**Background**

Fruit growers, ceiling fitters and garage mechanics work for hours with their arms raised, and their shoulders tire first. Dealers in farm and workshop equipment want an arm-raising assist exosuit to sell to them. It is worn over work clothes and takes weight off both upper arms. Much of the work is in orchards, far from a power point. The dealers also repair what they sell.

**Goals**

- Lift each upper arm with 44 N when it is level, at 20 °C.
- Follow an arm that rises at 150°/s, from hanging plumb to 150° ahead of plumb.
- Let the wearer stoop 35° forward and lean 20° to each side.
- Stay down by itself when the arms are out of it.
- Fit wearers of 165 to 185 cm, with 750 to 1050 mm round the hips.

**Constraints**

- Mass: 3.6 kg at most, complete.
- Any hard structure on the back, from hips to armpits: 350 mm wide at most, so that elbows pass behind the trunk.
- Duty: 1,000 raises a day, 200 days a year. A dealer must be able to change worn parts with hand tools.
- Use from -20 to 40 °C, in dust and sweat. Any cover must come off for washing, and no moving joint may catch fingers.
- Screws, pins and clips to ISO or DIN sizes.
- Volume: 500 suits a year. Aim for a factory cost of €600 a suit and at most €20,000 of tooling.
- The maker has a machine shop, a sewing room and an assembly bench. Its regular suppliers cover sheet metal, castings, forgings, extrusions, composites, plastic and rubber mouldings, printed parts, heat treatment, plating and catalogue parts.

---

### What 44 N at the arm asks of the rest

I put the cuff 224 mm from the lift axis. The help then needs 44 × 0.224 = 9.9 N m. The arm unit's own weight, about 0.5 kg at 130 mm, adds 0.6 N m, so the lift must give 10.5 N m with the arm level.

The same 44 N bends everything behind it. With link, shoulder piece and arm in one line, the reach from the strut is 100 + 60 + 224 = 384 mm, which makes 16.9 N m. I size the shoulder for 20 N m to include its own weight.

### Where the lift comes from, and where the load goes

| Choice | Option | Result |
|---|---|---|
| Lift | Motor and battery | 10.5 N m at 150°/s is 27 W an arm, plus gearing and charging. Loses on mass, cost and the orchard |
| | Steel coil spring | For a force that rises only 100 N over 49 mm, the rate is 2 N/mm. Reaching 480 N takes 235 mm of squeeze, which doesn't fit in the arm |
| | **Gas spring** | 80 g, 185 mm long, nearly flat force |
| Load path | Frame hung on the shoulders | Puts the help back on the part that tires |
| | One central spine | Adds 123 mm of reach: 22 N m from one working arm, which also bends the spine sideways |
| | **Two struts on a hip belt** | Each side carries its own arm |

The struts stand 246 mm apart. With the back pads the hard structure is about 290 mm wide.

### A lever that follows the arm's weight

The gas spring lies between the two side plates of the arm unit. Its rod eye sits on a crank pin 25 mm under the lift axis, and its tube eye 155 mm along the arm. With the arm level the lever is 24.9 mm. At 129° ahead of plumb it is 18.6 mm, or 75% of that, while the arm's own weight moment has fallen to 78%. The help therefore fades as the need does.

Dead centre lies 4° ahead of plumb, so a hanging arm gets almost no push. The folded stop is 25° beyond dead centre. There the lever is 12.3 mm the other way, and 480 × 12.3 / 224 = 26 N holds the unit down.

The spring works between 130 and 179.3 mm. Its limits are 125 and 185 mm, so the rubber buffer ends the travel and the spring doesn't.

At the top stop the rod's line passes 5.6 mm from the lift axis. A 10 mm shaft and a 6 mm rod need 8 mm, so a through shaft would foul. Each side plate carries its own 10 mm stub instead.

The cuff's middle is 75 mm beside the arm's middle plane, which twists the arm with 44 × 0.075 = 3.3 N m. Two plates tied by an end block take this; a single plate would be soft in twist.

### Two free swivels behind the shoulder

A link swings on the strut's head, and the knuckle turns on the link's end. Their stops add up to 30 + 60 = 90° from sideways, so the arm can point straight ahead but not across the body. A single swivel would have to stand over the wearer's own joint.

The strut head's 16 mm journal sees 20,000 / 402 = 50 MPa at its root, which the 0.5 mm radius raises about 2.5 times, to 125 MPa. 7075-T6 bears about 159 MPa in fatigue. Its two bushes sit 21 mm apart, so 16.9 N m loads each with about 800 N.

### Struts that fit and follow the trunk

Trunk length is about 0.29 of body height, so 20 cm of height asks for 58 mm. A 19.05 mm tube slides in a 22.2 mm tube over 100 mm, locked by a spring button in one of five holes. A regular fourth hole would lie under the lower pad strap, so it stands 11 mm higher. The price is one step of 36 mm.

The tubes are stressed most at the upper one's reamed top, through the head pin's hole: 20,000 / 212 = 94 MPa. The hole's notch isn't in that sum: its fatigue life in 6061-T6 must be worked out, and the top given a thicker wall if it falls short.

Each foot is a universal joint: 40° forward, 15° back and 25° to each side. It follows the trunk but keeps the strut from spinning, which gives the swing stops a fixed base. Since the foot takes no bending, the back pad and harness, 276 mm up, hold the strut against the help with up to 16.9 / 0.276 = 61 N.

### What €20,000 of tooling allows

| Pieces | Material | Process and what it asks |
|---|---|---|
| Link | aluminium 6061-T6 | Milled. Stop slots in both faces, so one part serves both sides |
| Knuckle | aluminium 7075-T6 | Milled; paired bores reamed in line |
| Strut head, foot sleeve | aluminium 7075-T6 | Turned, with 0.5 mm root radii |
| Struts | aluminium 6061-T6 | Sawn from 7/8 and 3/4 inch tube, drilled in jigs |
| Side plates, cradle | aluminium 6061-T6 | Laser-cut; cradle rolled. Four equal plates |
| End block, cradle block | aluminium 6061-T6 | Sawn flat bar, then milled |
| Hip plate | aluminium 5052-H32 | Laser-cut and bent; this grade takes the bends |
| Lift stubs | stainless steel 303 | Turned |
| Back plates | ASA | Injection-moulded, with draft and a cored saddle |
| Cushions | foam | Moulded |
| Buffer | rubber NBR | Cut from extruded tube |
| Belt, harness, covers | fabric | Cut or stretched on forms, then sewn |

Die-cast links and knuckles would use up the tooling money for 1,000 of each a year, so they are milled. The back plate earns its mould: it joins a saddle, a rim and seven slots in one piece, which in sheet metal would be several.

### Bought parts

Gas springs, polymer bushes, dowels, buckles, ladder locks and snap buttons come from catalogues. Screws, dowels and slotted pins are ISO or DIN. There are no electric cables or hoses; two 3 mm cords hold up the hip cover.

The spring's tube eye and the shoulder swivel turn on hardened dowels of 6 × 32 and 12 × 50 mm, so neither pin is made to drawing. Clevis pins would be softer and looser, and a 6 mm one, 40 mm long to bring its split pin clear of the plates, would stand out 7.7 mm where the cover leaves 4.9. Each is pressed in at one end only, the small one into the inner cheek of the spring's fork and the large one into the knuckle's lower lug, and a punch at that end drives it out.

### Covers that move with the arm

Fabric encloses the shoulder and arm mechanism, and a hip cover hides the strut feet. Four inward pleats let the arm cover stretch as the arm moves. It opens underneath with hook-and-loop tabs and lifts off with the cradle in place.

### Assembly, and changing a spring

1. Rivet the hip plate to the belt shell and add the pads.
2. Slide the tubes together, fit plugs and crosses, and bolt the feet to the hip plate.
3. Strap on the back plates. Add strut heads, links and knuckles.
4. Put the spring's rod eye on the crank pin, close the side plates round the knuckle, and screw on the cradle.
5. Pin in the spring at its free length with the arm at its top stop, tapping its dowel into the fork. A jack screw in the end block then pushes it home, so no press is needed.
6. Fit covers and harness.

The side plates' hubs, 32 mm in radius, keep the floating crank pin in. To change a spring, the dealer opens the cover and raises the arm to its top stop, where backing off the jack screw by 9 mm frees the spring; with the arm down it would stay loaded. Then he or she punches out the tube's pin, takes out the buffer's spacer and raises the arm to 175° from the strut. Only there do holes in the hubs line up with the crank pin.

### Check against the brief

- **44 N, level, 20 °C:** to be tested. It needs 10,500 / 24.9 = 422 N from a spring rated at 380 N extended. The gas must gain 11% over 30 mm of squeeze.
- **150°/s:** met. The rod must extend at 0.065 m/s and can do 0.2. The damping costs about (0.065 / 0.2)² = 11% of the help at that speed.
- **Arm range:** met, 21° behind plumb to 169° ahead, where 0° to 150° is asked.
- **Stoop and lean:** met, 40° and 25° against 35° and 20°.
- **Stays down:** met, 26 N.
- **Wearers' height:** 100 mm of travel against 58; the 36 mm step is to be tested on people.
- **Hips:** not shown. The middle setting is about 870 mm, and each strap can let out 95 mm and take in 65. That gives 740 to 1060 mm, with only 10 mm to spare at each end, and work clothes can use up the upper one. The straps need more travel, and both ends a trial on people.
- **Mass:** met as drawn, 3.2 kg of 3.6; the finger guards have still to be added in.
- **Back width:** met with the arms in the cuffs, about 290 mm of 350. Missed with the arms out: the folded cradles stand over 400 mm across, so the units must fold in closer.
- **Duty:** to be tested. 200,000 raises a year may outlast a gas spring, so I treat it as a wearing part.
- **Hand-tool service:** met for the spring, as described; to be tested for the pressed-in bushes.
- **-20 to 40 °C:** to be tested. Gas force follows absolute temperature, so at -20 °C the help drops to about 38 N.
- **Dust and sweat:** to be tested. The foot and crank pins are plain steel and can rust, so they need a stainless grade or a coating.
- **Washing:** met. The arm and hip covers come off; the cushions' covers are glued on, so the cushions pull off and are washed whole.
- **Fingers:** missed. The covers keep them out of the shoulder, arm and foot joints, but soft cloth may still let a finger be pinched through it. Before release, stiff guards under the cloth must cover the gaps that close as the joints move, such as the one between buffer and knuckle, and be tested over the full movement. They need roomier covers, as the cloth now clears the buffer by less than 1 mm, and use up some of the 0.4 kg left in the mass. Their shape has still to be worked out at both ends of each joint's travel; the model has neither the guards nor the roomier covers.
- **Standard fasteners:** met for screws, dowels and slotted pins; the spring pins and swivel pins are dowels to ISO 8734. Missed for the struts' spring clips, made for inch tube: an ISO or DIN locking pin must replace them.
- **Cost and tooling:** not costed. Shared left and right parts, stock tube and few moulds serve them, but parts and moulds must be priced before release.

The help can't be adjusted. A light wearer needs a pair of 250 N springs fitted, which keeps the arm simple but gives only about 28 N. Whether the buyer allows that is still open.

design.py (build123d, millimetres) builds the pieces and their assembly, and ends with product, the parts list, where each made piece names the folder of its shop programs. Its other words: bodies: what moves as one, the first standing still; joins: how the copies of a body hold; joints: a tree, each at 0 in the pose drawn; stops: copies that meet at the end of a range; loops: pins that close a linkage; cables: drawn only; order: each copy with the way it comes from, and how far; show: about six seconds of the product at work; stands: false if it is held, hung or bolted down; mounted: what a wall, door or bench holds; slings: cloth or cord fast to two bodies; bends: pressed aside as the other moves; carries: the load of its use; yearly: how many are made in a year; spec: the ratings, loads, sizes and flows of such a product; tools: tool points with their payload. Part 1 of 3:

FILE: design.py
"""Arm-raising assist suit: two struts on a hip belt, each with a shoulder link and an arm unit that a gas spring lifts.

The wearer faces +y. Pieces with a hand are drawn for the right side and mirrored for the left.
"""
import functools
import math
from collections import namedtuple

from build123d import *


LEFT, RIGHT = SIDES = (-1, 1)
ABOVE = (Align.CENTER, Align.CENTER, Align.MIN)
BELOW = (Align.CENTER, Align.CENTER, Align.MAX)
X, Y, Z = Vector(1, 0, 0), Vector(0, 1, 0), Vector(0, 0, 1)

# ---------------------------------------------------------------- axes and pose
FOOT_X, FOOT_Y, FOOT_Z = 123, -119, 85  # where the strut meets its stoop axis
LEAN = 9  # the struts lean back
STOOP_RANGE = (-15, 40)  # the strut's foot is a universal joint: it follows the trunk, which ends this range, and keeps the strut from spinning
SWAY_AT, SWAY = 19, 25  # its second axis, up the strut; sideways each way
LINK_HEIGHT = 476  # stoop axis to the link's middle, along the strut
LINK_LENGTH = 100
LINK_SWING = {LEFT: 27, RIGHT: 19}  # ahead of sideways
LINK_RANGE = (-40, 30)  # it swings back with the elbow
TURN = 57  # the knuckle, inward from the link's line
TURN_RANGE = (-20, 60)  # both swivels at their stops point the arm straight ahead, with the cradle 83 from the wearer's middle
REACH = 60  # lift axis from the shoulder swivel
LIFT = 100  # from hanging along the strut; the arm hangs plumb at -LEAN
LIFT_RANGE = (-30, 160)  # 21 past plumb to 169 ahead of it; folded, the arm lies 25 past dead centre and stays there with 26 N
FOLDED_SWING, FOLDED_TURN = -30, 0  # where the swivels stand when the arm is folded beside its back pad
CRANK, DEAD_CENTRE = 25, -5  # spring pin from the lift axis; the lift at which the spring has no lever
ANCHOR, ANCHOR_TRAVEL = 155, 9  # the spring's other pin, along the arm; it backs off so far to free the spring
CUFF_AT = 224

# ---------------------------------------------------------------- struts
LOWER_WALL, UPPER_WALL = 1.4, 1.5  # the tubes slide with 0.4 of play
LOWER_D, LOWER_FROM, LOWER_TO = 22.225, 33, 342  # 7/8 inch tube; heights along the strut from the stoop axis
UPPER_D, UPPER_FROM = 19.05, 101  # 3/4 inch tube
BUTTON_AT, BUTTON_D = 206, 6
LOCK_PITCH, LOCK_CLEAR = 25, 11  # the fourth hole stands so much higher, clear of the lower pad strap
TRAVEL = 2 * LOCK_PITCH
KEY_AT, KEY_SLOT = 158, 4.8  # cross pin that keeps the tubes in line and ends their travel
PIN_D, PIN_SLIP = 4, 4.2  # slotted pins, in drilled holes; a hole that slips over one
DOWEL_D, DOWEL_L, DOWEL_SEAT = 6, 24, 5.98  # ISO 8734, pressed into the foot; also the crank pin
CROSS_HUB, CROSS_L, CROSS_TONGUE, CROSS_BLEND, CROSS_END = 20, 19, 12, 4, 7  # the foot's cross; the tongue's end from the sway axis
SWAY_BORE = 8  # flanged bush 6 x 8 x 6
SLEEVE_FLANGE, SLEEVE_FLANGE_T, SLEEVE_BORE = 22, 2.5, 6.2  # the journal that the cross stoops on
PLUG_HEAD, PLUG_D, PLUG_TO, PLUG_PIN, PLUG_CHAMFER = 25, 19.2, 49, 42, 3
DRAFT = 1

# ---------------------------------------------------------------- shoulder; all of it lies under the cover
SWIVEL_D, SWIVEL_BORE, RUN_PLAY = 12, 14, 0.04  # flanged bush 12 x 14 x 12, and 12 x 14 x 9 in the foot
SWING_D, SWING_BORE, ROOT_R = 16, 18, 0.5  # flanged bush 16 x 18 x 12; the overhung journal bends with 50 MPa at 20 N m
FLANGE = 1  # of every bush
END_PLAY = 0.1
LINK_DEPTH, SWING_BOSS, LINK_BOSS, LINK_WEB, LINK_BLEND = 32, 37, 34, 12, 10
LINK_WINDOW, LINK_WINDOWS = 18, (37, 63)
SWING_STOP_R, STOP_R, STOP_SLOT, STOP_DEPTH, STOP_PIN_L = 14.3, 12.8, 4.8, 4, 12  # each pin is pressed in flush, which sets its depth
HEAD_COLLAR, HEAD_SPIGOT, HEAD_PIN, HEAD_SEAT = 8, 30, 18, 16.5
FORK = LINK_DEPTH / 2 + FLANGE + END_PLAY  # half the gap that the link stands in
KNUCKLE_WIDTH, LUG, THROAT, THROAT_R = 24, 8, 19.5, 4.5
MOUTH_L, MOUTH_H = 4, 1  # lead-in of the knuckle's fork
NOSE_TOP, NOSE_FRONT, NOSE_R, CRANK_BOSS, RAMP = 13, 71, 10, 9, 45  # the buffer lands on the ramp at the top of the lift, and on the nose when folded
KNUCKLE_TOP = FORK + LUG
KEEL_SLOPE = (42, 51)  # where the underside falls to the crank's boss
EYE_SLOT, EYE_SLOT_FROM = 12, 43  # clears the collar of the spring's eye, also with the buffer squeezed
KNUCKLE_WINDOW, KNUCKLE_WINDOW_AT = 16, (33, -6)
EYE_SEAT, EYE_FLANGE, CRANK_BORE = 10, (12.5, 0.6), 6.03  # the sleeves in which the crank pin floats, in grease
PRESS = 0.03
LIFT_D, LIFT_BORE, STUB_D, STUB_LENGTH = 10, 12, 8, 7  # flanged bush 10 x 12 x 7
SPRING_PIN_D, SPRING_PIN_L = 6, 32  # dowel ISO 8734, pressed into the inner cheek of the spring's fork; it slips through the outer one
SWIVEL_SEAT, SWIVEL_SLIP, SWIVEL_PIN_L = 11.98, 12.03, 50  # dowel ISO 8734, pressed into the knuckle's lower lug; it slips through the upper one
UPPER_TO = LINK_HEIGHT - LINK_DEPTH / 2 - FLANGE - HEAD_COLLAR

# ---------------------------------------------------------------- arm unit
SHEET, CRADLE_T = 3.04, 2.66  # side plates and hip plate; cradle
GAP = KNUCKLE_WIDTH / 2 + FLANGE + END_PLAY  # half the room between the side plates
PLATE_HUB, PLATE_LOBE, PLATE_HALF, PLATE_BLEND = 32, 9, 14, 15  # the closed hubs keep the crank pin in, all along its way
PLATE_WINDOWS, PLATE_WINDOW = (72, 119), (36, 12)
SCREW_HOLE = 5.3
SERVICE_HOLE, SERVICE_LIFT = 6.6, 175  # to change the spring, the crank pin is pushed out by hand at this lift, which the arm reaches only without its spacer
SPACER_D, SPACER_R, SPACER_ANGLE = 10, 35, 61  # the spacer that carries the buffer, about the lift axis
BUFFER_D, BUFFER_BORE, BUFFER_L = 22, 9.6, 25  # stretched 4% on the spacer; no metal meets behind its 6 mm wall
SLOT_PLAY = 0.5
CRADLE_SCREWS, BLOCK_L, BLOCK_W, BLOCK_T = 36, 47.6, 12.7, 9.525  # end block and cradle block
CHANNEL = (26.5, 2)  # in the cradle block, for the cuff's strap
BLOCK_PIN_AT, BLOCK_PIN_DEPTH = 8, 7  # a pin in each face of the end block locates the side plate, and the cradle block
FORK_NOSE, FORK_BACK, FORK_PLAY, FORK_SEAT = 6, 15, 0.5, 2  # the spring's fork, from its pin; seat of the jack screw
JACK_D, JACK_L, JACK_THREAD = 6, 45, 16
CUFF_R, CUFF_DROP, CRADLE_LENGTH, CRADLE_TOP, CUFF_PAD_T = 47, 8, 66, 15, 5
CUFF_BUCKLE_Z = 45
SPRING_L, SPRING_STROKE, SPRING_FORCE, SPRING_ROD, SPRING_TUBE, SPRING_BODY = 185, 60, 380, 6, 15, 90  # 10.7 N m with the arm level; light wearers fit a 250 N pair
SPRING_SPEED = 0.2  # m/s, the most that the piston's orifice lets it extend at: an arm that is let go brings 2 J to the buffer, which gives 3 mm
EYE_D, EYE_T, EYE_END, EYE_COLLAR, EYE_PLAY = 12, 6, 16, 10.8, 0.4

# ---------------------------------------------------------------- back pads
PAD_AT, PAD_TURN, PAD_ROLL, PAD_OFF = 276, 34, 8, 17  # height on the strut; turned round the ribs; top leaning in; plate to the strut's axis
PAD_W, PAD_H, PAD_R, PAD_T, PAD_SHIFT, PAD_DROP = 100, 140, 20, 3, -19, 4
RIM_IN, RIM_W, RIM_H = 2, 3.5, 2
SADDLE_W, SADDLE_L, SADDLE_H, SADDLE_WALL = 18, 112, 8, 2.5
LINER_T, LINER_L, LINER_WRAP = 1, 100, 32  # rubber in the saddle, so that the pad does not slip on the strut
PAD_STRAP_AT, PAD_STRAP_SLOTS = {"upper": 29, "lower": -52}, {"upper": (-48, 13), "lower": (-13, 13)}
PAD_STRAP_ENDS = {"upper": (22, 9), "lower": (9, 9)}  # both ends run so far past the strut, and lap by 55 or more
CROSS_AT, CROSS_SLOT, SLOT_W = -14, -57, 4
TOP_SLOT = (1, 59, 26)
CORD_HOLE, CORD_D, CORD_SAG = (-24, -59), 3, {LEFT: 100, RIGHT: 66}
TAPE_T, CUSHION_T, CUSHION_R = 3, 22, 9
YOKE_LANDING, YOKE_SLOT = (-69, 63), 21  # where the yoke's strap reaches the plate; from there to its slot

# ---------------------------------------------------------------- belt and harness
CLOTH, WEB = 1, 1.5  # cover fabric; webbing
TIGHT = 1.5 * WEB  # webbing's bend round a bar, at its middle
LAP = WEB + 0.1  # from a strap to what is folded back on it
BELT_T, BELT_PAD_T, BELT_BEND, RIVET_RELIEF = 2, 5, 55, 12
LUMBAR_T, LUMBAR_Z, LUMBAR_WING = 12, (54, 144), 58  # foam between the hip plate's rivets and the pelvis
BELT_ROWS = [(64, -108, 40, 158), (138, -72, 50, 158), (170, 5, 76, 170), (124, 96, 90, 172)]  # x, y, lower and upper edge
BELT_FRONT, BELT_STRAP_Z, BELT_SEWN, BELT_KNEE = 120, 131, 64, 75
HIP_PLATE_Z, HIP_TAB_Z, HIP_TAB_END, HIP_BEND, HIP_WINDOW = (62, 128), (64, 104), -133, 4, 26
HIP_ROOT_Z = (58, 98)  # the tab dips at its bend, under the foot's plug at full stoop and sway
HIP_RIVETS = [(0, 40, 74), (0, 40, 114), (1, 30, 94)]  # side of the belt, way along it, height
STOW_Z = (112, 142)
LOOP_W, LOOP_TOP, LOOP_BELLY, LOOP_SLANT = 20, 58, 24, 0.36
YOKE_Z, YOKE_LEAN, YOKE_T = 490, 6, 4
YOKE_OUTLINE, YOKE_R = [(10, 41), (37, 6), (37, -12), (13, -41)], 12
SHOULDER_START, SHOULDER_SPLAY = (9, 8), 32
SHOULDER_LEGS = [(26, 5, 0), (62, 22, 0), (48, 52, 8), (66, 48, 27), (96, 37, 8)]  # straight, bend, skew of the bend
SHOULDER_BEND, SHOULDER_W, SHOULDER_T, SHOULDER_FRONT = 36, 62, 5, 96
BINDING = 5  # the pad's edge, that shows round its facing
SIDE_START, SIDE_SPLAY = 70, -59
SIDE_LEGS = [(62, 80, -37), (106, 33, -42), (85, 53, -51)]
KEEPER_W, KEEPER_FROM = 14, 14  # the elastic loop that holds the side strap's tail; from the tail's end
CHEST_AT, CHEST_AHEAD = 60, 15
TAILS = {"belt": 135, "chest": 55, "cuff": 85, "side": 130, "shoulder": 50, "yoke": 19, "cross": 34}  # the ends that are pulled tight

# ---------------------------------------------------------------- covers
# Rows of a cover: place along it, its two sides, its bottom, widest line and top, and how full its section is (2: an ellipse).
ELBOW_R = 34
SLEEVE_ROWS = [  # along link and arm from the shoulder swivel; the sides are outer and inner
    (-125, -22, 22, -39, 0, 43, 4), (-98, -23, 23, -40, 0, 43, 4), (-60, -23, 23, -45, 0, 40, 4), (-20, -23, 23, -53, 0, 37, 4),
    (0, -27, 22, -53, 0, 37, 4), (22, -24, 22, -48, 0, 38, 4), (45, -23, 23, -44, 2, 45, 4), (80, -23, 23, -42, 5, 46, 4), (115, -22, 22, -27, 10, 45, 3.8),
    (150, -22, 22, -17, 16, 44, 3.4), (200, -22, 22, -3, 24, 49, 3.4), (255, -22, 22, 6, 35, 66, 3.2), (314, -21, 21, 19, 44, 73, 3.4)]
SLEEVE_EDGE = 9
SEAM_LINK, SEAM_ARM = 19, 162  # ahead of the shoulder swivel; the panels are set on forms in place of darts, and butted with a flatlock seam
# The gaiter's pleats fold inward and hold 100 of spare cloth on top and underneath, where the lift needs 78 and 34.
# Each is its place along the arm, and the half width, bottom and top of its fold
PLEATS = [(25, 14.5, -28, 27), (104, 17.7, -18, 28), (125, 17.7, -12, 28), (146, 17.7, -5, 32)]
PLEAT_GAP, PLEAT_R, PLEAT_FLOOR = 2, 3, 0.8
# The cover opens from neck to neck, under the arm and along the outside of the link, and lifts off for washing.
# Hook-and-loop tabs close it under the arm, and the band on the link
TAB_L, TAB_W, TAB_FLAT, TAB_RISE = 16, 30, 14, 2
TABS = {"knuckle": (64,), "arm": (182, 226, 270)}
NECK_BORE, NECK_END = 20.5, -55  # the strut leaves the cover through a short cuff
FLARE, FLARE_FROM, FLARE_RIM = 20, 17, 3.1  # the neck that hugs the cradle block and keeps the sleeve in place
BAND_W, BAND_FROM, BAND_TO = 20, -21, 12  # from the shoulder swivel, round the end of the link cover
LINK_PADDING, LINK_PADDING_T = (48, 28), 16
LOBE_ROWS = [  # across the back; the sides are the lower and upper edge, along the strut
    (-20, -30, 62, -12, 0, 12, 4), (18, -30, 62, -12, 0, 12, 4), (60, -31, 86, -13, 0, 19, 3.4), (100, -32, 108, -14, 0, 24, 3.4),
    (122, -32, 115, -14, 0, 24, 3.4), (140, -31, 90, -13, 0, 22, 3.4)]
LOBE_EDGE, MOUTH_AT, MOUTH_BORE = 9, 114, 23.5
PANEL_ROWS = [(-33, -43, 43, -24, 0, 24, 4), (10, -33, 33, -25, 0, 25, 4), (64, -17, 17, -20, 0, 20, 4)]  # up the middle panel
PANEL_EDGE = 7
LINING_FROM = (62, 42)  # sewn on by its outer edge only, so that the hip cover slips off the struts
FLAP_Z, FLAP_FROM, FLAP_LAP, FLAP_TAPE = (64, 142), -132, 48, (25, 62)

# ---------------------------------------------------------------- bought strap fittings
Buckle = namedtuple("Buckle", "strap width thick plug socket twin", defaults=(False,))  # twin: the socket has a ladder too
CUFF_BUCKLE, CHEST_BUCKLE, BELT_BUCKLE = Buckle(25, 31, 9, 20, 42), Buckle(20, 26, 8, 18, 29), Buckle(50, 57, 10, 27, 58, True)
BAR, BAR_SLOT, BAR_RISE = 3.2, 4, 3  # a buckle's bar, the slot beside it, and its middle over the strap's
PINCH = (7.2, 10.2)  # from the bar that grips a strap to the lip that its tail is pinched under
LOCK_BARS, LOCK_L = 9, 23  # a ladder lock, from its gripping bar to the bar that it is sewn on by


# ================================================================ places
def cos(degrees):
    return math.cos(math.radians(degrees))


def sin(degrees):
    return math.sin(math.radians(degrees))


def polar(radius, degrees):
    return (radius * cos(degrees), radius * sin(degrees))


def spot(place, *point):
    return (place * Pos(*point)).position


def heading(place, *way):
    return spot(place, *way) - place.position


def turned(way, axis, degrees):
    return way.rotate(Axis((0, 0, 0), axis), degrees)


def frame(origin, way, face):
    return Location(Plane(origin, way, face))


TRUNK = Pos(0, FOOT_Y, FOOT_Z) * Rot(LEAN, 0, 0)
HIP = TRUNK * Rot(90, 0, 0)  # y up the struts, z backward
STRUT = {s: TRUNK * Pos(s * FOOT_X, 0, 0) for s in SIDES}
PAD = {s: STRUT[s] * Pos(0, 0, PAD_AT) * Rot(0, 0, s * PAD_TURN) * Pos(0, PAD_OFF, 0) * Rot(90, 0, 0) for s in SIDES}  # z backward
LINK = {s: STRUT[s] * Pos(0, 0, LINK_HEIGHT) * Rot(0, 0, 90 - s * (90 - LINK_SWING[s])) for s in SIDES}
KNUCKLE = {s: LINK[s] * Pos(LINK_LENGTH, 0, 0) * Rot(0, 0, s * TURN) for s in SIDES}
ARM_IN_KNUCKLE = Pos(REACH, 0, 0) * Rot(0, 90 - LIFT, 0)
ARM = {s: KNUCKLE[s] * ARM_IN_KNUCKLE for s in SIDES}
CUFF = {s: ARM[s] * Pos(CUFF_AT, 0, 0) * Rot(0, 0, 90 - 90 * s) for s in SIDES}  # y toward the wearer's arm
CRANK_PIN = (REACH + CRANK * sin(DEAD_CENTRE), -CRANK * cos(DEAD_CENTRE))  # x and z in the knuckle


def spring_length(lift):
    return math.sqrt(ANCHOR ** 2 + CRANK ** 2 - 2 * ANCHOR * CRANK * cos(lift - DEAD_CENTRE))


def spring_place(side):
    anchor = spot(ARM[side], ANCHOR, 0, 0)
    return frame(anchor, spot(KNUCKLE[side], CRANK_PIN[0], 0, CRANK_PIN[1]) - anchor, heading(ARM[side], 0, 1, 0))


def across(place, x, y, z):
    """At that point, with z pointing away from the middle plane y = 0."""
    return place * Pos(x, y, z) * Rot(-math.copysign(90, y), 0, 0)


# ================================================================ bands: straps, pads and bent plates
# A band runs straight from point to point and is rounded at each corner. face: what its first straight looks toward;
# width: one number, or both edges at each point; lift: how far its middle lies off the points; tips: corner radii of its ends.
Band = namedtuple("Band", "points face radius width thick lift tips holes", defaults=(WEB, 0, (0, 0), ()))
Straight = namedtuple("Straight", "way face begin end")  # begin and end: the two corners there
Bend = namedtuple("Bend", "axis angle radius toward")  # radius at the middle of the thickness; toward: 1 if it folds to the face


def course(band):
    """The band's straights, and the bends between them."""
    points = [Vector(p) for p in band.points]
    ways = [(b - a).normalized() for a, b in zip(points, points[1:])]
    radii = band.radius if isinstance(band.radius, list) else [band.radius] * len(points)
    edges = band.width if isinstance(band.width, list) else [(-band.width / 2, band.width / 2)] * len(points)

    def corners(middle, way, face, line, k):
        return [middle + face * band.lift + line * (edge / line.dot(face.cross(way))) for edge in edges[k]]

    face = (Vector(band.face) - ways[0] * Vector(band.face).dot(ways[0])).normalized()
    begin, straights, bends = corners(points[0], ways[0], face, face.cross(ways[0]), 0), [], []
    for k, (way, onward, radius) in enumerate(zip(ways, ways[1:], radii), 1):
        axis = face.cross(onward - way).normalized()
        before, after = (w - axis * w.dot(axis) for w in (way, onward))
        axis *= math.copysign(1, before.cross(after).dot(axis))
        angle, toward = before.get_angle(after), math.copysign(1, face.dot(onward))
        back = radius * math.tan(math.radians(angle / 2)) / before.length
        straights.append(Straight(way, face, begin, corners(points[k] - way * back, way, face, axis, k)))
        bends.append(Bend(Axis(points[k] - way * back + face * toward * radius, axis), angle, radius - toward * band.lift, toward))
        face = turned(face, axis, angle)
        begin = corners(points[k] + onward * back, onward, face, axis, k)
    straights.append(Straight(ways[-1], face, begin, corners(points[-1], ways[-1], face, face.cross(ways[-1]), -1)))
    return straights, bends


def strip(band):
    """The band as a solid: each straight is extruded, each square bend revolved and each slanted bend lofted."""
    straights, bends = course(band)
    half = band.thick / 2
    with BuildPart() as piece:
        for k, straight in enumerate(straights):
            plane = Plane(straight.begin[0], straight.way, straight.face)
            outline = [plane.to_local_coords(p) for p in (straight.begin[0], *straight.end, straight.begin[1])]
            with BuildSketch(plane) as panel:
                Polygon(*[(p.X, p.Y) for p in outline], align=None)
                for tip, radius, ends in ((0, band.tips[0], outline[::3]), (len(bends), band.tips[1], outline[1:3])):
                    if k == tip and radius:
                        fillet([panel.vertices().sort_by_distance(p)[0] for p in ends], radius)
                for centre, d in band.holes:
                    if abs((centre := plane.to_local_coords(centre)).Z) < 0.1 + abs(band.lift):
                        with Locations((centre.X, centre.Y)):
                            Circle(d / 2, mode=Mode.SUBTRACT)
            extrude(amount=half, both=True)
            if k:
                bend, last = bends[k - 1], straights[k - 1]
                slides = [(b - a).dot(bend.axis.direction) for a, b in zip(last.end, straight.begin)]

                def section(share):
                    a, b = (p + bend.axis.direction * slide * share for p, slide in zip(last.end, slides))
                    out = last.face * half
                    return Face(Wire.make_polygon([a - out, b - out, b + out, a + out])).rotate(bend.axis, bend.angle * share)

                if max(map(abs, slides)) < 1e-6:
                    revolve(section(0), bend.axis, bend.angle)
                else:
                    loft([section(step / 6) for step in range(7)])
    return piece.part


def walk(start, way, face, legs):
    """Points of a band that runs through legs of (straight, bend away from its face, skew), and its way and face after them."""
    points = [start]
    for length, angle, skew in legs:
        points.append(points[-1] + way * length)
        axis = turned(face.cross(way), face, skew)
        way, face = turned(way, axis, angle), turned(face, axis, angle)
    return points, way, face


def onto(point, way, face, origin, normal):
    """Where a band meets a plane, and its way after it is bent to lie on it."""
    return point + way * ((origin - point).dot(normal) / way.dot(normal)), turned(way, face.cross(normal), face.get_angle(normal))


def eye(bar, way, face, tail):
    """Points that take a strap round a bar and back, to lie on its own face."""
    at = bar - face * BAR_RISE
    steps = [(BAR_RISE, 0), (BAR_RISE, 2 * BAR_RISE), (-2.6, 2 * BAR_RISE), (-7, LAP), (-tail, LAP)]
    return [at + way * along + face * up for along, up in steps]


def doubled(points, face, radii, width, tail):
    """A strap that runs along points, turns round a bar over the last one, and follows itself back for the length of tail."""
    flats, bends = course(Band(points, face, radii, width))
    k, (way, top) = len(bends), flats[-1][:2]
    back, back_radii = eye(points[-1] + top * BAR_RISE, way, top, tail)[:-1], [TIGHT] * 4
    at, way = points[-1] + top * LAP, -way
    while k and tail > (leg := (points[k + 1] - points[k]).length):
        at, way = onto(at, way, flats[k].face, points[k] + flats[k - 1].face * LAP, flats[k - 1].face)
        back.append(at)
        back_radii.append(radii[k - 1] - bends[k - 1].toward * LAP)
        tail, k = tail - leg, k - 1
    return Band([*points[:-1], *back, at + way * tail], face, [*radii, *back_radii], width)


def other_hand(part, plane=Plane.YZ):
    with BuildPart() as piece:
        add(mirror(part, plane, mode=Mode.PRIVATE))
    return piece.part


def flipped(point):
    return Vector(-point.X, point.Y, point.Z)


# ---- belt
BELT_RIGHT = [Vector(x, y, 0) for x, y, _, _ in BELT_ROWS]
BELT_POINTS = [flipped(p) for p in BELT_RIGHT[::-1]] + BELT_RIGHT
BELT_EDGES = [(low, high) for _, _, low, high in BELT_ROWS[::-1] + BELT_ROWS]
BELT_OUT = BELT_T / 2 + WEB / 2  # middle of what is sewn on the belt


def on_belt(k, along, z, out=0, side=RIGHT):
    """A place on the belt's flat k (0 is the back), with x along it and z pointing away from the wearer."""
    start = BELT_RIGHT[k - 1] if k else Vector(0, BELT_RIGHT[0].Y, 0)
    way = (BELT_RIGHT[k] - start).normalized()
    at, face = start + way * along + way.cross(Z) * out + Z * z, way.cross(Z)
    return frame(at, way, face) if side == RIGHT else frame(flipped(at), -flipped(way), flipped(face))


RIVETS = [on_belt(k, along, z, side=s) for s in SIDES for k, along, z in HIP_RIVETS]
BELT_FACE = (BELT_POINTS[1] - BELT_POINTS[0]).cross(Z)
BELT_SHELL = Band(BELT_POINTS, BELT_FACE, BELT_BEND, BELT_EDGES, BELT_T, tips=(20, 20), holes=[(r.position, 4.2) for r in RIVETS])
BELT_PAD = BELT_SHELL._replace(thick=BELT_PAD_T, lift=-(BELT_T + BELT_PAD_T) / 2, holes=[(r.position, RIVET_RELIEF) for r in RIVETS])
LUMBAR_HALF = [BELT_RIGHT[0], on_belt(1, LUMBAR_WING, 0).position]
LUMBAR_PAD = Band([flipped(p) for p in LUMBAR_HALF[::-1]] + LUMBAR_HALF, -Y, BELT_BEND, [LUMBAR_Z] * 4, LUMBAR_T, -BELT_PAD_T - (BELT_T + LUMBAR_T) / 2, (20, 20))
CROSS_ROOM = CROSS_L / 2 + FLANGE + END_PLAY  # half the length of the foot's journal
FOOT_SEAT = CROSS_ROOM + SLEEVE_FLANGE_T  # from the strut's axis to the hip plate


def hip_plate():
    """The hip plate lies on the belt's back, and its ends are bent back to carry the struts' feet."""
    out, tab_x = (BELT_T + SHEET) / 2, FOOT_X - FOOT_SEAT - SHEET / 2
    back, wing = on_belt(0, 0, 0, out), on_belt(1, 0, 0, out)
    knee, way = onto(back.position, X, -Y, wing.position, heading(wing, 0, 0, 1))
    root = knee + way * ((tab_x - knee.X) / way.X)
    half = [knee, root, Vector(tab_x, HIP_TAB_END, 0)]
    edges = [HIP_PLATE_Z, HIP_ROOT_Z, HIP_TAB_Z]
    holes = [(spot(r, 0, 0, out), 4.2) for r in RIVETS] + [(spot(TRUNK, s * tab_x, 0, 0), SLEEVE_BORE) for s in SIDES]
    holes += [(spot(back, 0, sum(HIP_PLATE_Z) / 2, 0), HIP_WINDOW)]
    return Band([flipped(p) for p in half[::-1]] + half, X, HIP_BEND + SHEET / 2, edges[::-1] + edges, SHEET, tips=(13, 13), holes=holes)


def buckle_bar(buckle, half):
    """From the joint of a buckle to the middle of the strap's bar, in its plug (1) or socket (-1)."""
    return buckle.plug - PINCH[1] if half > 0 else (PINCH[1] if buckle.twin else BAR / 2) - buckle.socket


def from_middle(buckle, side):
    """From the wearer's middle to the bar of a buckle that is centred there: its socket is on the right, its plug on the left."""
    joint = (buckle.socket - buckle.plug) / 2
    return joint + buckle_bar(buckle, 1) if side == LEFT else -joint - buckle_bar(buckle, -1)


BELT_BUCKLE_AT = frame(((BELT_BUCKLE.plug - BELT_BUCKLE.socket) / 2, BELT_FRONT + BAR_RISE, BELT_STRAP_Z), -X, Y)


def belt_strap():
    """From the shell's end through the buckle's ladder, and back along itself."""
    sewn, end = (on_belt(3, along, BELT_STRAP_Z, BELT_OUT) for along in (BELT_SEWN, (BELT_RIGHT[3] - BELT_RIGHT[2]).length + 5))
    front = [Vector(x, BELT_FRONT, BELT_STRAP_Z) for x in (BELT_KNEE, from_middle(BELT_BUCKLE, RIGHT))]
    return doubled([sewn.position, end.position, *front], heading(sewn, 0, 0, 1), [12, 30], BELT_BUCKLE.strap, TAILS["belt"])


def hanging_loop():
    back = BELT_ROWS[0][1] - BELT_OUT
    section = [(back, LOOP_TOP), (back, WEB / 2), (back - LOOP_BELLY, WEB / 2), (back - LOOP_BELLY, 18), (back, 42), (back, LOOP_TOP)]
    run = [sum(math.dist(a, b) for a, b in zip(section[:k], section[1:k + 1])) for k in range(len(section))]
    return Band([(LOOP_SLANT * (r - run[-1] / 2), y, z) for r, (y, z) in zip(run, section)], -Y, 6, LOOP_W)


STOW_SPAN = STOW_Z[1] - STOW_Z[0]
STOW = {s: on_belt(3, 46, STOW_Z[1], BELT_OUT + BAR_RISE, s) * Rot(0, 0, 90) for s in SIDES}  # at the socket's bar, x up
STOW_TAB = Band([(x, 0, z * BAR_RISE) for x, z in ((0.1 - STOW_SPAN / 2, -1), (BAR_RISE, -1), (BAR_RISE, 1), (-STOW_SPAN - BAR_RISE, 1), (-STOW_SPAN - BAR_RISE, -1), (-STOW_SPAN / 2, -1))],
                Z, TIGHT, CUFF_BUCKLE.strap)


def hip_flap():
    sewn = on_belt(2, 0, 0, (BELT_T + CLOTH) / 2 + WEB)
    start = Vector(LOBE_ROWS[-1][0] + CLOTH / 2, FLAP_FROM, 0)
    corner, way = onto(start, Y, X, sewn.position, heading(sewn, 0, 0, 1))
    return Band([start, corner, corner + way * FLAP_LAP], X, 12, [FLAP_Z] * 3, CLOTH, tips=(8, 6))


# ---- straps of the back pads, in the right pad's coordinates
PAD_UNDER, PAD_OVER = -PAD_T - WEB / 2, RIM_H + WEB / 2


def pad_strap(which):
    """Hook-and-loop tape: its middle lies under the plate, and its ends come up through two slots and lap each other over the strut."""
    centre, radii = Vector(0, 0, PAD_OFF), [(LOWER_D + WEB) / 2 + LAP, (LOWER_D + WEB) / 2]
    inner, outer = (Vector(x, 0, PAD_UNDER) for x in PAD_STRAP_SLOTS[which])
    feet = [Vector(p.X, 0, 2.8 if abs(p.X) > LOWER_D else p.Z) for p in (inner, outer)]
    up, down = (turned((centre - p).normalized(), Y, lean * math.degrees(math.asin(r / (centre - p).length))) for p, lean, r in zip(feet, (-1, 1), radii))
    sides = [Y.cross(-up), Y.cross(down)]
    over, under = (centre + (sides[0] + sides[1]) * (r / (1 + sides[0].dot(sides[1]))) for r in radii)
    start = centre + sides[0] * radii[1] - up * PAD_STRAP_ENDS[which][0]
    end = centre + sides[1] * radii[0] - down * PAD_STRAP_ENDS[which][1]
    rise = [feet[0]] if feet[0].Z > 0 else []
    return Band([start, under, outer, inner, *rise, over, end], sides[0], [radii[1], *[TIGHT] * (2 + len(rise)), radii[0]], 20)


def saddle_liner():
    radius = (LOWER_D + LINER_T) / 2
    corner, leg = Vector(0, 0, PAD_OFF - radius / cos(LINER_WRAP)), radius * math.tan(math.radians(LINER_WRAP)) + 1.5
    tip = corner + turned(X, Y, -LINER_WRAP) * leg
    return Band([flipped(tip), corner, tip], Z, radius, LINER_L, LINER_T)


CROSS_FACE = heading(TRUNK, 0, -1, 0)
CROSS_LOOP = [spot(PAD[RIGHT], CROSS_SLOT - x, CROSS_AT, e * BAR_RISE - PAD_T / 2) for x, e in ((13, 1), (1, 1), (1, -1), (14, -1))]  # round the plate's edge
CROSS_LOCK = frame(CROSS_LOOP[-1] - X * (CROSS_LOOP[-1].X + 6), X, CROSS_FACE)


def cross_strap(side):
    """Each half is sewn through the slot of its plate. The short left one holds the ladder lock; the right one sets the pads' spacing."""
    sewn = [CROSS_LOOP[-1] - X * x + CROSS_FACE * LAP for x in (22, 9)]
    bar = spot(CROSS_LOCK, 0 if side == RIGHT else -LOCK_BARS, 0, BAR_RISE)
    end = eye(bar if side == RIGHT else flipped(bar), -X, CROSS_FACE, TAILS["cross"] if side == RIGHT else 14)
    return Band([*sewn, *CROSS_LOOP, *end], CROSS_FACE, TIGHT, 38)


# ---- yoke and shoulder straps, right side
YOKE_FACE, YOKE_UP = turned(-Y, X, -YOKE_LEAN), turned(Z, X, -YOKE_LEAN)
YOKE_CORNER = spot(PAD[RIGHT], *YOKE_LANDING, PAD_OVER)
YOKE = frame(YOKE_CORNER - X * YOKE_CORNER.X + YOKE_UP * ((YOKE_Z - YOKE_CORNER.Z) / YOKE_UP.Z), X, YOKE_FACE)


YOKE_START, YOKE_LOCK_AT = spot(YOKE, 11, -17, 0), 39
YOKE_WAY, PAD_FACE = (YOKE_CORNER - YOKE_START).normalized(), heading(PAD[RIGHT], 0, 0, 1)
YOKE_ONWARD = onto(YOKE_START, YOKE_WAY, YOKE_FACE, YOKE_CORNER, PAD_FACE)[1]
YOKE_LOCK = frame(YOKE_START + YOKE_WAY * YOKE_LOCK_AT, -YOKE_WAY, YOKE_FACE)
YOKE_STRAP = doubled([Vector(), X * YOKE_LOCK_AT], Z, [], 25, TAILS["yoke"])
YOKE_SLOT_AT = PAD[RIGHT].inverse() * frame(YOKE_CORNER + YOKE_ONWARD * YOKE_SLOT - PAD_FACE * PAD_OVER, YOKE_ONWARD, PAD_FACE)


def plate_loop():
    """From the yoke's ladder lock, through the slot in the plate's corner, and back to be sewn under itself."""
    over = YOKE_CORNER + YOKE_ONWARD * (YOKE_SLOT - 0.5)
    under = over + PAD_FACE * (PAD_UNDER - PAD_OVER)
    corner, way = onto(under, -YOKE_ONWARD, PAD_FACE, YOKE_CORNER - YOKE_FACE * LAP, YOKE_FACE)
    sewn = eye(spot(YOKE_LOCK, -LOCK_BARS, 0, BAR_RISE), -YOKE_WAY, YOKE_FACE, 18)[::-1]
    return Band([*sewn, YOKE_CORNER, over, under, corner, corner + way * 20], YOKE_FACE, TIGHT, 25)


SHOULDER, CHEST_WAY, CHEST_FACE = walk(spot(YOKE, *SHOULDER_START, 0), turned(YOKE_UP, YOKE_FACE, -SHOULDER_SPLAY), YOKE_FACE, SHOULDER_LEGS)
SHOULDER.append(SHOULDER[-1] + CHEST_WAY * SHOULDER_FRONT)
SHOULDER_FLATS = course(Band(SHOULDER, YOKE_FACE, SHOULDER_BEND, 25))[0]
BLADE_WAY, BLADE_FACE = SHOULDER_FLATS[1][:2]


def on_shoulder(k, along):
    return SHOULDER[k] + SHOULDER_FLATS[k].way * along


SHOULDER_PAD = Band([on_shoulder(1, 8), *SHOULDER[2:]], BLADE_FACE, SHOULDER_BEND, SHOULDER_W, SHOULDER_T, -CLOTH - (WEB + SHOULDER_T) / 2, (26, 22))
SHOULDER_FACING = Band([on_shoulder(1, 8 + BINDING), *SHOULDER[2:-1], SHOULDER[-1] - CHEST_WAY * BINDING], BLADE_FACE, SHOULDER_BEND, SHOULDER_W - 2 * BINDING, CLOTH,
                       -(WEB + CLOTH) / 2, (26 - BINDING, 22 - BINDING))
PATCH = (24, 28, 38)  # on the shoulder pad: start, length, width
SHOULDER_LOCK_AT = 19
SHOULDER_TAB = doubled(walk(Vector(), X, Z, [*SHOULDER_LEGS[:2], (SHOULDER_LOCK_AT - LOCK_BARS, 0, 0)])[0], Z, [SHOULDER_BEND, 2 * WEB], 25, 19)
SHOULDER_LOCK = frame(on_shoulder(2, SHOULDER_LOCK_AT), *SHOULDER_FLATS[2][:2])
SHOULDER_STRAP = doubled([on_shoulder(5, SIDE_START - 22), *SHOULDER[5:2:-1], SHOULDER_LOCK.position], CHEST_FACE, [SHOULDER_BEND] * 3, 25, TAILS["shoulder"])
SIDE_TAB_L, SIDE_LOCK_Z = 32, 173
SIDE_TAB = doubled([X * -(SIDE_TAB_L + LOCK_BARS), X * -LOCK_BARS], Z, [], 25, 16)


def side_strap():
    """From the shoulder pad's front end, under the arm, to the back of the belt; and its ladder lock's place."""
    start = on_shoulder(5, SIDE_START)
    points, way, face = walk(start, turned(CHEST_WAY, CHEST_FACE, SIDE_SPLAY), CHEST_FACE, SIDE_LEGS)
    corner, way = onto(points[-1], way, face, on_belt(0, 0, 0, BELT_OUT).position, -Y)
    lock = corner + way * ((SIDE_LOCK_Z - corner.Z) / way.Z)
    return doubled([*points, corner, lock], CHEST_FACE, [22] * 4, 25, TAILS["side"]), frame(lock, -way, -Y)


KEEPER_IN = (25 + CLOTH + 1) / 2, (LAP + WEB + CLOTH) / 2  # half width and half height, at its middle
KEEPER = Band([(0, e * y, z) for e, y, z in ((1, 6, -KEEPER_IN[1]), (-1, KEEPER_IN[0], -KEEPER_IN[1]), (-1, *KEEPER_IN), (1, *KEEPER_IN),
                                             (1, KEEPER_IN[0], -KEEPER_IN[1] - CLOTH - 0.1), (-1, 6, -KEEPER_IN[1] - CLOTH - 0.1))], -Z, 1.5 * CLOTH, KEEPER_W, CLOTH)


def keeper_place():
    tail = course(side_strap()[0])[0][-1]
    return frame((tail.end[0] + tail.end[1]) / 2 - tail.way * KEEPER_FROM + tail.face * LAP / 2, tail.way, -tail.face)


CHEST_SEWN = on_shoulder(4, CHEST_AT)
CHEST_NORMAL = Vector(0, *tuple(SHOULDER_FLATS[4].face)[1:]).normalized()


def chest_strap(side):
    """Across the chest, above the side straps, with the left one pulled tight through the plug; and the buckle's place."""
    face = SHOULDER_FLATS[4].face
    inward = turned(-X, CHEST_NORMAL.cross(face), CHEST_NORMAL.get_angle(face))
    start, corner = CHEST_SEWN + inward * CHEST_AHEAD, CHEST_SEWN + inward * (SHOULDER_W / 2 + 4)
    middle = corner - X * corner.X
    buckle = frame(middle + CHEST_NORMAL * BAR_RISE - X * (CHEST_BUCKLE.socket - CHEST_BUCKLE.plug) / 2, -X, CHEST_NORMAL)
    return doubled([start, corner, middle + X * from_middle(CHEST_BUCKLE, side)], face, [10], CHEST_BUCKLE.strap, 24 if side == RIGHT else TAILS["chest"]), buckle


# ---- cuff, in its own coordinates
CUFF_WALL = GAP + SHEET + BLOCK_T + CRADLE_T / 2  # middle of the cradle's upright
CUFF_BEND = CUFF_R + CRADLE_T / 2
CUFF_CORNERS = [Vector(0, y, -CUFF_DROP - CUFF_BEND) for y in (CUFF_WALL, CUFF_WALL + 2 * CUFF_BEND + 6)]
CRADLE_HOLES = [Vector(e * CRADLE_SCREWS / 2, CUFF_WALL, 0) for e in (-1, 1)]
CUFF_PAD_LIFT, CUFF_PAD_TOP = (CRADLE_T + CUFF_PAD_T) / 2, (CUFF_BUCKLE_Z - 9, 20)
CRADLE_LIP = CUFF_CORNERS[1] - Y * CUFF_BEND * (1 - math.tan(math.radians(25)))
LIP_L, LIP_WAY = 34, Vector(0, *polar(1, 50))
CRADLE = Band([(0, CUFF_WALL, CRADLE_TOP), CUFF_CORNERS[0], CRADLE_LIP, CRADLE_LIP + LIP_WAY * LIP_L], Y, CUFF_BEND, CRADLE_LENGTH, CRADLE_T,
              tips=(10, 10), holes=[(p, SCREW_HOLE) for p in CRADLE_HOLES])
CUFF_PAD = Band([(0, CUFF_WALL, CUFF_PAD_TOP[0]), *CUFF_CORNERS, (0, CUFF_CORNERS[1].Y, CUFF_PAD_TOP[1])], Y, CUFF_BEND, CRADLE_LENGTH + 12, CUFF_PAD_T,
                CUFF_PAD_LIFT, (14, 14), [(p, 12) for p in CRADLE_HOLES])
CUFF_OUT = (CRADLE_T + WEB) / 2
CUFF_BAR = Vector(0, CUFF_WALL - CUFF_OUT - BAR_RISE, CUFF_BUCKLE_Z)
CUFF_BUCKLE_AT = frame(CUFF_BAR - Y * buckle_bar(CUFF_BUCKLE, -1), Y, Z)


def cuff_strap():
    """From the socket, through the cradle block, round the cradle and over the arm to the plug. Opened, it reaches the stow socket on the belt."""
    lip = CRADLE_LIP + Vector(0, math.tan(math.radians(25)), -1) * CUFF_OUT
    flare, under_bar = lip + LIP_WAY * (LIP_L + 4), spot(CUFF_BUCKLE_AT, buckle_bar(CUFF_BUCKLE, 1), 0, -BAR_RISE)
    sewn = eye(CUFF_BAR, Z, -Y, 24)[::-1]
    points = [sewn[-1], CUFF_CORNERS[0] - (Y + Z) * CUFF_OUT, lip, flare, Vector(0, flare.Y, under_bar.Z), under_bar]
    strap = doubled(points, -Y, [CUFF_BEND + CUFF_OUT] * 2 + [8, 20], CUFF_BUCKLE.strap, TAILS["cuff"])
    return strap._replace(points=[*sewn[:-1], *strap.points], radius=[TIGHT] * 4 + strap.radius)


# ================================================================ shaped cloth
def eased(rows, at):
    """The row at that place, on curves that pass through the given rows and never overshoot them."""
    rates = [[(v - u) / (b[0] - a[0]) for u, v in zip(a, b)] for a, b in zip(rows, rows[1:])]
    slopes = [rates[0], *([2 * p * q / (p + q) if p * q > 0 else 0 for p, q in zip(a, b)] for a, b in zip(rates, rates[1:])), rates[-1]]
    k = max(i for i in range(len(rows) - 1) if rows[i][0] <= at or not i)
    h = rows[k + 1][0] - rows[k][0]
    t = (at - rows[k][0]) / h
    return [(1 + 2 * t) * (1 - t) ** 2 * a + t * (1 - t) ** 2 * h * p + t * t * (3 - 2 * t) * b + t * t * (t - 1) * h * q
            for a, b, p, q in zip(rows[k], rows[k + 1], slopes[k], slopes[k + 1])]


def pillow(rows, place, edge, wall):
    """A smooth body through rows, with both ends rounded by edge; with a wall, the room inside it. place gives the frame of each row.
    It has four Bezier faces between each two rows, which meet without a crease."""
    first, last = rows[0][0], rows[-1][0]
    marks = [first + edge, *(row[0] for row in rows[1:-1]), last - edge]
    rim = [(edge * (1 - sin(a)), edge * (1 - cos(a))) for a in (90, 60, 30)]
    stations = [*((first + along, inset) for along, inset in rim), *((a + (b - a) * k / 3, 0) for a, b in zip(marks, marks[1:]) for k in range(3)),
                (marks[-1], 0), *((last - along, inset) for along, inset in rim[::-1])]

    def ring(at, inset):
        _, one, other, low, mid, high, full = eased(rows, at)
        plane, corner, flat = Plane(place(at)), 2 ** (-1 / full), full / 4 - 0.45
        handle = 1.2 * (1 - corner)
        top = [Vector(p) for p in ((corner, corner), (corner - handle, corner + handle), (flat, 1), (-flat, 1), (handle - corner, corner + handle))]
        return [plane.origin + plane.y_dir * ((one + other) / 2 + u * ((other - one) / 2 - inset)) + plane.z_dir * (mid + v * ((high - mid if v > 0 else mid - low) - inset))
                for u, v, _ in (turned(p, Z, angle) for angle in (0, 90, 180, 270) for p in top)]

    def inward(i, k):
        if i in (0, len(rings) - 1):
            return heading(place(stations[i][0]), -1 if i else 1, 0, 0)
        along = (rings[i + 1][k] - rings[i][k]).normalized() + (rings[i][k] - rings[i - 1][k]).normalized()
        around = (rings[i][k + 1 - len(rings[i])] - rings[i][k]).normalized() + (rings[i][k] - rings[i][k - 1]).normalized()
        return along.cross(around).normalized()

    rings = [ring(*station) for station in stations]
    net = [[p + inward(i, k) * wall for k, p in enumerate(points)] * 2 for i, points in enumerate(rings)]
    quarters = range(0, 20, 5)
    sides = [Face.make_bezier_surface([[a, (b * 18 - a * 5 - c * 9 + d * 2) / 6, (c * 18 - d * 5 - b * 9 + a * 2) / 6, d] for a, b, c, d in list(zip(*net[i:i + 4]))[k:k + 6]])
             for i in range(0, len(net) - 1, 3) for k in quarters]
    ends = [Face(Wire([Edge.make_bezier(*points[k:k + 6]) for k in quarters])) for points in (net[0], net[-1])]
    return Solid(Shell([*sides, *ends])).fix()


def round_the_shoulder(along):
    """The sleeve's middle line in the right knuckle's coordinates: along the link, round the corner and along the arm."""
    reach = ELBOW_R * math.tan(math.radians(TURN / 2))
    if abs(along) >= reach:
        return Rot(0, 0, -TURN if along < 0 else 0) * Pos(along, 0, 0)
    return Pos(reach, ELBOW_R, 0) * Rot(0, 0, TURN * (along - reach) / (2 * reach)) * Pos(0, -ELBOW_R, 0)


def pleat(along, half, low, high, wall):
    """The room inside a fold, with its round floor."""
    with BuildPart() as fold:
        with BuildSketch(Plane.YZ.offset(along)):
            Rectangle(60, 140)
            with Locations((0, (low + high) / 2)):
                RectangleRounded(2 * (half - wall), high - low - 2 * wall, PLEAT_R - wall, mode=Mode.SUBTRACT)
        extrude(amount=PLEAT_GAP / 2 + wall, both=True)
        fillet([edge for face in fold.faces().filter_by(Plane.YZ) for edge in face.inner_wires()[0].edges()], PLEAT_FLOOR + wall)
    return fold.part


@functools.cache
def sleeve_body(wall):
    """The arm's cover, with its pleats, a neck for the strut and a flared one for the cradle's block."""
    with BuildPart() as body:
        add(pillow(SLEEVE_ROWS, round_the_shoulder, SLEEVE_EDGE, wall))
        add([pleat(*row, wall) for row in PLEATS], mode=Mode.SUBTRACT)
        if not wall:  # the cloth bends round the lips of each fold
            flanks = [face for face in body.faces().filter_by(Plane.YZ) if face.inner_wires()]
            fillet([edge for face in flanks for edge in face.outer_wire().edges()], CLOTH)
        with Locations(Rot(0, 0, -TURN) * Pos(-LINK_LENGTH, 0, -20)):
            Cylinder(NECK_BORE / 2 + CLOTH - wall, 45 - wall, align=BELOW)
        with BuildSketch(Plane(across(ARM_IN_KNUCKLE, CUFF_AT, FLARE_FROM, 0))):
            rim = FLARE_RIM + CLOTH - wall
            RectangleRounded(BLOCK_L + 2 * rim, BLOCK_W + 2 * rim, rim + 1.4)
        extrude(amount=11 - wall, taper=FLARE)
    return body.part


@functools.cache
def hip_body(wall):
    """The hip cover: two lobes, each with a mouth for its strut, and the middle panel."""
    with BuildPart() as body:
        add(pillow(LOBE_ROWS, lambda x: Pos(x, 0, 0), LOBE_EDGE, wall))
        with Locations(Pos(FOOT_X, MOUTH_AT - 30 + wall, 0) * Rot(-90, 0, 0) * Rot(0, 0, 45)):
            Cylinder(MOUTH_BORE / 2 + CLOTH - wall, 45 - 2 * wall, align=ABOVE)
        split(bisect_by=Plane.YZ)
        mirror(about=Plane.YZ)
        add(pillow(PANEL_ROWS, lambda y: Rot(0, 0, 90) * Pos(y, 0, 0), PANEL_EDGE, wall))
    return body.part


@functools.cache
def cushion_body(wall):
    with BuildPart() as body:
        with BuildSketch(Plane.XY.offset(-CUSHION_T + wall)):
            RectangleRounded(PAD_W - 2 * wall, PAD_H - 2 * wall, PAD_R - wall)
        extrude(amount=CUSHION_T + 10 - 2 * wall)
        fillet(body.faces().sort_by(Axis.Z)[0].edges(), CUSHION_R - wall)
    return body.part


FAR = 400
CRADLE_NECK = GAP + SHEET + BLOCK_T - CHANNEL[1]
SEAM_HEEL, SEAM_TIP = LINK_LENGTH * sin(TURN), spot(ARM_IN_KNUCKLE, CUFF_AT, 0, 0).X  # a seam runs through the middle of each neck
Panel = namedtuple("Panel", "body low high")  # what lies of a body's skin between two corners
PANELS = {
    "link top": Panel(sleeve_body, (-FAR, 0, 0), (SEAM_LINK, FAR, FAR)),
    "link bottom": Panel(sleeve_body, (-FAR, 0, NECK_END), (SEAM_LINK, SEAM_HEEL, 0)),
    "link heel": Panel(sleeve_body, (-FAR, SEAM_HEEL, NECK_END), (SEAM_LINK, FAR, 0)),
    "gaiter outer": Panel(sleeve_body, (-FAR, -FAR, -FAR), (SEAM_ARM, 0, FAR)),
    "gaiter inner": Panel(sleeve_body, (SEAM_LINK, 0, -FAR), (SEAM_ARM, FAR, FAR)),
    "sleeve outer": Panel(sleeve_body, (SEAM_ARM, -FAR, -FAR), (FAR, 0, FAR)),
    "sleeve inner": Panel(sleeve_body, (SEAM_ARM, 0, -FAR), (SEAM_TIP, CRADLE_NECK, FAR)),
    "sleeve tip": Panel(sleeve_body, (SEAM_TIP, 0, -FAR), (FAR, CRADLE_NECK, FAR)),
    "hip cover": Panel(hip_body, (-FAR, -FAR, 0), (FAR, MOUTH_AT, FAR)),
    "hip lining": Panel(hip_body, (*LINING_FROM, -FAR), (FAR, MOUTH_AT, 0)),
    "cushion cover": Panel(cushion_body, (-FAR, -FAR, -FAR), (FAR, FAR, 0)),
}


def between(low, high):
    return Solid.make_box(*(b - a for a, b in zip(low, high)), Plane(low))


@functools.cache
def skin(body):
    with BuildPart() as cloth:
        add(body(0))
        add(body(CLOTH), mode=Mode.SUBTRACT)
    return cloth.part


@functools.cache
def cloth_panel(name):
    body, low, high = PANELS[name]
    with BuildPart() as panel:
        add(skin(body))
        add(between(low, high), mode=Mode.INTERSECT)
    return panel.part


def make_right_link_cover_top():
    return cloth_panel("link top")


def make_right_link_cover_bottom():
    return cloth_panel("link bottom")


def make_right_link_cover_heel():
    return cloth_panel("link heel")


def make_right_gaiter_outer():
    return cloth_panel("gaiter outer")


def make_right_gaiter_inner():
    return cloth_panel("gaiter inner")


def make_right_sleeve_outer():
    return cloth_panel("sleeve outer")


def make_right_sleeve_inner():
    return cloth_panel("sleeve inner")


def make_right_sleeve_tip():
    return cloth_panel("sleeve tip")


def make_left_link_cover_top():
    return other_hand(make_right_link_cover_top(), Plane.XZ)


def make_left_link_cover_bottom():
    return other_hand(make_right_link_cover_bottom(), Plane.XZ)


def make_left_link_cover_heel():
    return other_hand(make_right_link_cover_heel(), Plane.XZ)


def make_left_gaiter_outer():
    return other_hand(make_right_gaiter_outer(), Plane.XZ)


def make_left_gaiter_inner():
    return other_hand(make_right_gaiter_inner(), Plane.XZ)


def make_left_sleeve_outer():
    return other_hand(make_right_sleeve_outer(), Plane.XZ)


def make_left_sleeve_inner():
    return other_hand(make_right_sleeve_inner(), Plane.XZ)


def make_left_sleeve_tip():
    return other_hand(make_right_sleeve_tip(), Plane.XZ)


def make_hip_cover():
    return cloth_panel("hip cover")


def make_right_hip_lining():
    return cloth_panel("hip lining")


def make_left_hip_lining():
    return other_hand(make_right_hip_lining())


def make_cushion_cover():
    return cloth_panel("cushion cover")


def make_cushion():
    with BuildPart() as cushion:
        add(cushion_body(CLOTH))
        split(bisect_by=Plane.XY, keep=Keep.BOTTOM)
    return cushion.part


# ================================================================ cut and sewn pieces
def patch(length, width, thick, radius):
    with BuildPart() as piece:
        with BuildSketch():
            RectangleRounded(length, width, radius)
        extrude(amount=thick)
    return piece.part


BAND_OUT, BAND_END = SLEEVE_ROWS[1][1] - CLOTH / 2, SLEEVE_ROWS[0][0] - CLOTH / 2
COVER_BAND = Band([(BAND_FROM, BAND_OUT, 0), (BAND_END, BAND_OUT, 0), (BAND_END, BAND_TO, 0)], -Y, SLEEVE_EDGE + CLOTH / 2, BAND_W, CLOTH)
COVER_TAB = Band([(0, e * y, z - CLOTH / 2) for e in (-1, 1) for y, z in ((TAB_W / 2, TAB_RISE), (TAB_FLAT / 2, 0))[::-e]], -Z, 20, TAB_L, CLOTH)


def make_cover_band():
    return strip(COVER_BAND)


def make_cover_tab():
    return strip(COVER_TAB)


def make_flap_tape():  # hook and loop, one half sewn to the flap and one to the belt
    return patch(*FLAP_TAPE, WEB, 2)


def make_strap_keeper():
    return strip(KEEPER)

def make_link_padding():  # foam in the cover, on each side of the link's web
    return patch(*LINK_PADDING, LINK_PADDING_T, 3)


def make_shoulder_patch():
    return patch(*PATCH[1:], WEB, 2)


def make_cushion_tape():  # hook and loop
    return patch(40, 56, TAPE_T, 3)


def yoke_panel(inset, thick):
    with BuildPart() as yoke:
        with BuildSketch() as outline:
            Polygon(*YOKE_OUTLINE[::-1], *[(-x, y) for x, y in YOKE_OUTLINE], align=None)
            fillet(outline.vertices(), YOKE_R)
            if inset:
                offset(amount=-inset)
        extrude(amount=thick)
    return yoke.part


def make_yoke():
    return yoke_panel(0, YOKE_T)


def make_yoke_facing():
    return yoke_panel(BINDING, CLOTH)


def make_belt_shell():
    return strip(BELT_SHELL)


def make_belt_pad():
    return strip(BELT_PAD)


def make_lumbar_pad():
    return strip(LUMBAR_PAD)


def make_right_belt_strap():
    return strip(belt_strap())


def make_left_belt_strap():
    return other_hand(make_right_belt_strap())


def make_hanging_loop():
    return strip(hanging_loop())


def make_stow_tab():
    return strip(STOW_TAB)


def make_right_hip_flap():
    return strip(hip_flap())


def make_left_hip_flap():
    return other_hand(make_right_hip_flap())


def make_upper_pad_strap():
    return strip(pad_strap("upper"))


def make_lower_pad_strap():
    return strip(pad_strap("lower"))


def make_saddle_liner():
    return strip(saddle_liner())


def make_right_cross_strap():
    return strip(cross_strap(RIGHT))


def make_left_cross_strap():
    return other_hand(strip(cross_strap(LEFT)))


def make_yoke_strap():
    return strip(YOKE_STRAP)


def make_right_plate_loop():
    return strip(plate_loop())


def make_left_plate_loop():
    return other_hand(make_right_plate_loop())


def make_side_tab():
    return strip(SIDE_TAB)


def make_shoulder_tab():
    return strip(SHOULDER_TAB)


def make_right_shoulder_pad():
    return strip(SHOULDER_PAD)


def make_left_shoulder_pad():
    return other_hand(make_right_shoulder_pad())


def make_right_shoulder_facing():
    return strip(SHOULDER_FACING)


def make_left_shoulder_facing():
    return other_hand(make_right_shoulder_facing())


def make_right_shoulder_strap():
    return strip(SHOULDER_STRAP)


def make_left_shoulder_strap():
    return other_hand(make_right_shoulder_strap())


def make_right_side_strap():
    return strip(side_strap()[0])


def make_left_side_strap():
    return other_hand(make_right_side_strap())


def make_right_chest_strap():
    return strip(chest_strap(RIGHT)[0])


def make_left_chest_strap():
    return other_hand(strip(chest_strap(LEFT)[0]))


def make_cuff_pad():
    return strip(CUFF_PAD)


def make_cuff_strap():
    return strip(cuff_strap())


# ================================================================ hips and struts
def make_hip_plate():
    return strip(hip_plate())


def rounded(corners):
    """An outline from its (x, y, radius) corners."""
    with BuildSketch() as outline:
        Polygon(*[c[:2] for c in corners], align=None)
        for x, y, radius in corners:
            if radius:
                fillet(outline.vertices().sort_by_distance((x, y, 0))[0], radius)
    return outline.sketch


def lathed(profile):
    """A body of revolution about z, from its (diameter, z) corners; a third number rounds that corner."""
    with BuildPart() as body:
        with BuildSketch(Plane.XZ):
            add(rounded([(d / 2, z, sum(radius)) for d, z, *radius in profile]))
        revolve(axis=Axis.Z)
    return body.part


def tapped(d, depth, deeper):
    """A blind tapped hole that runs up from z = 0."""
    core = d - {5: 0.8, 6: 1, 8: 1.2}[d]
    return lathed([(0, 0), (d, 0), (d, depth), (core, depth), (core, deeper), (0, deeper + 0.3 * core)])


def drilled(d, depth):
    """A blind hole that runs up from z = 0."""
    return lathed([(0, 0), (d, 0), (d, depth), (0, depth + 0.3 * d)])


def cross_hole(d, z):
    """A hole along x, right through."""
    return Solid.make_cylinder(d / 2, 60, Plane((-30, 0, z), z_dir=X))


JOURNAL = SWIVEL_D - RUN_PLAY
SLEEVE_TOP = FOOT_SEAT + CROSS_ROOM
FOOT_SLEEVE_PROFILE = [(SLEEVE_BORE, SLEEVE_TOP), (JOURNAL - 1, SLEEVE_TOP), (JOURNAL, SLEEVE_TOP - 0.5), (JOURNAL, SLEEVE_FLANGE_T, ROOT_R), (SLEEVE_FLANGE, SLEEVE_FLANGE_T),
                       (SLEEVE_FLANGE, 0.4), (SLEEVE_FLANGE - 0.8, 0), (SLEEVE_BORE, 0)]


def make_foot_sleeve():  # bolted to the hip plate
    return lathed(FOOT_SLEEVE_PROFILE)


def cross_outline():
    with BuildSketch() as outline:
        Circle(CROSS_HUB / 2)
        Rectangle(CROSS_TONGUE, SWAY_AT + CROSS_END, align=(Align.CENTER, Align.MIN))
        fillet([v for v in outline.vertices() if abs(abs(v.X) - CROSS_TONGUE / 2) < 0.01 and v.Y < SWAY_AT], CROSS_BLEND)
    return outline.sketch


def make_foot_cross():
    with BuildPart() as cross:
        extrude(cross_outline(), CROSS_L / 2, both=True)
        Cylinder(SWIVEL_BORE / 2, CROSS_L, mode=Mode.SUBTRACT)
        with Locations((0, SWAY_AT, 0)):
            Cylinder(SWAY_BORE / 2, CROSS_HUB, rotation=(0, 90, 0), mode=Mode.SUBTRACT)
        chamfer([e for e in cross.edges().filter_by(GeomType.CIRCLE) if e.is_closed], 0.5)
    return cross.part


PLUG_FROM, PLUG_GAP = SWAY_AT - CROSS_END, CROSS_TONGUE + 2 * (FLANGE + END_PLAY)
PLUG_FLOOR = SWAY_AT + CROSS_END * cos(SWAY) + CROSS_L / 2 * sin(SWAY)  # the tongue's corners meet it at full sway
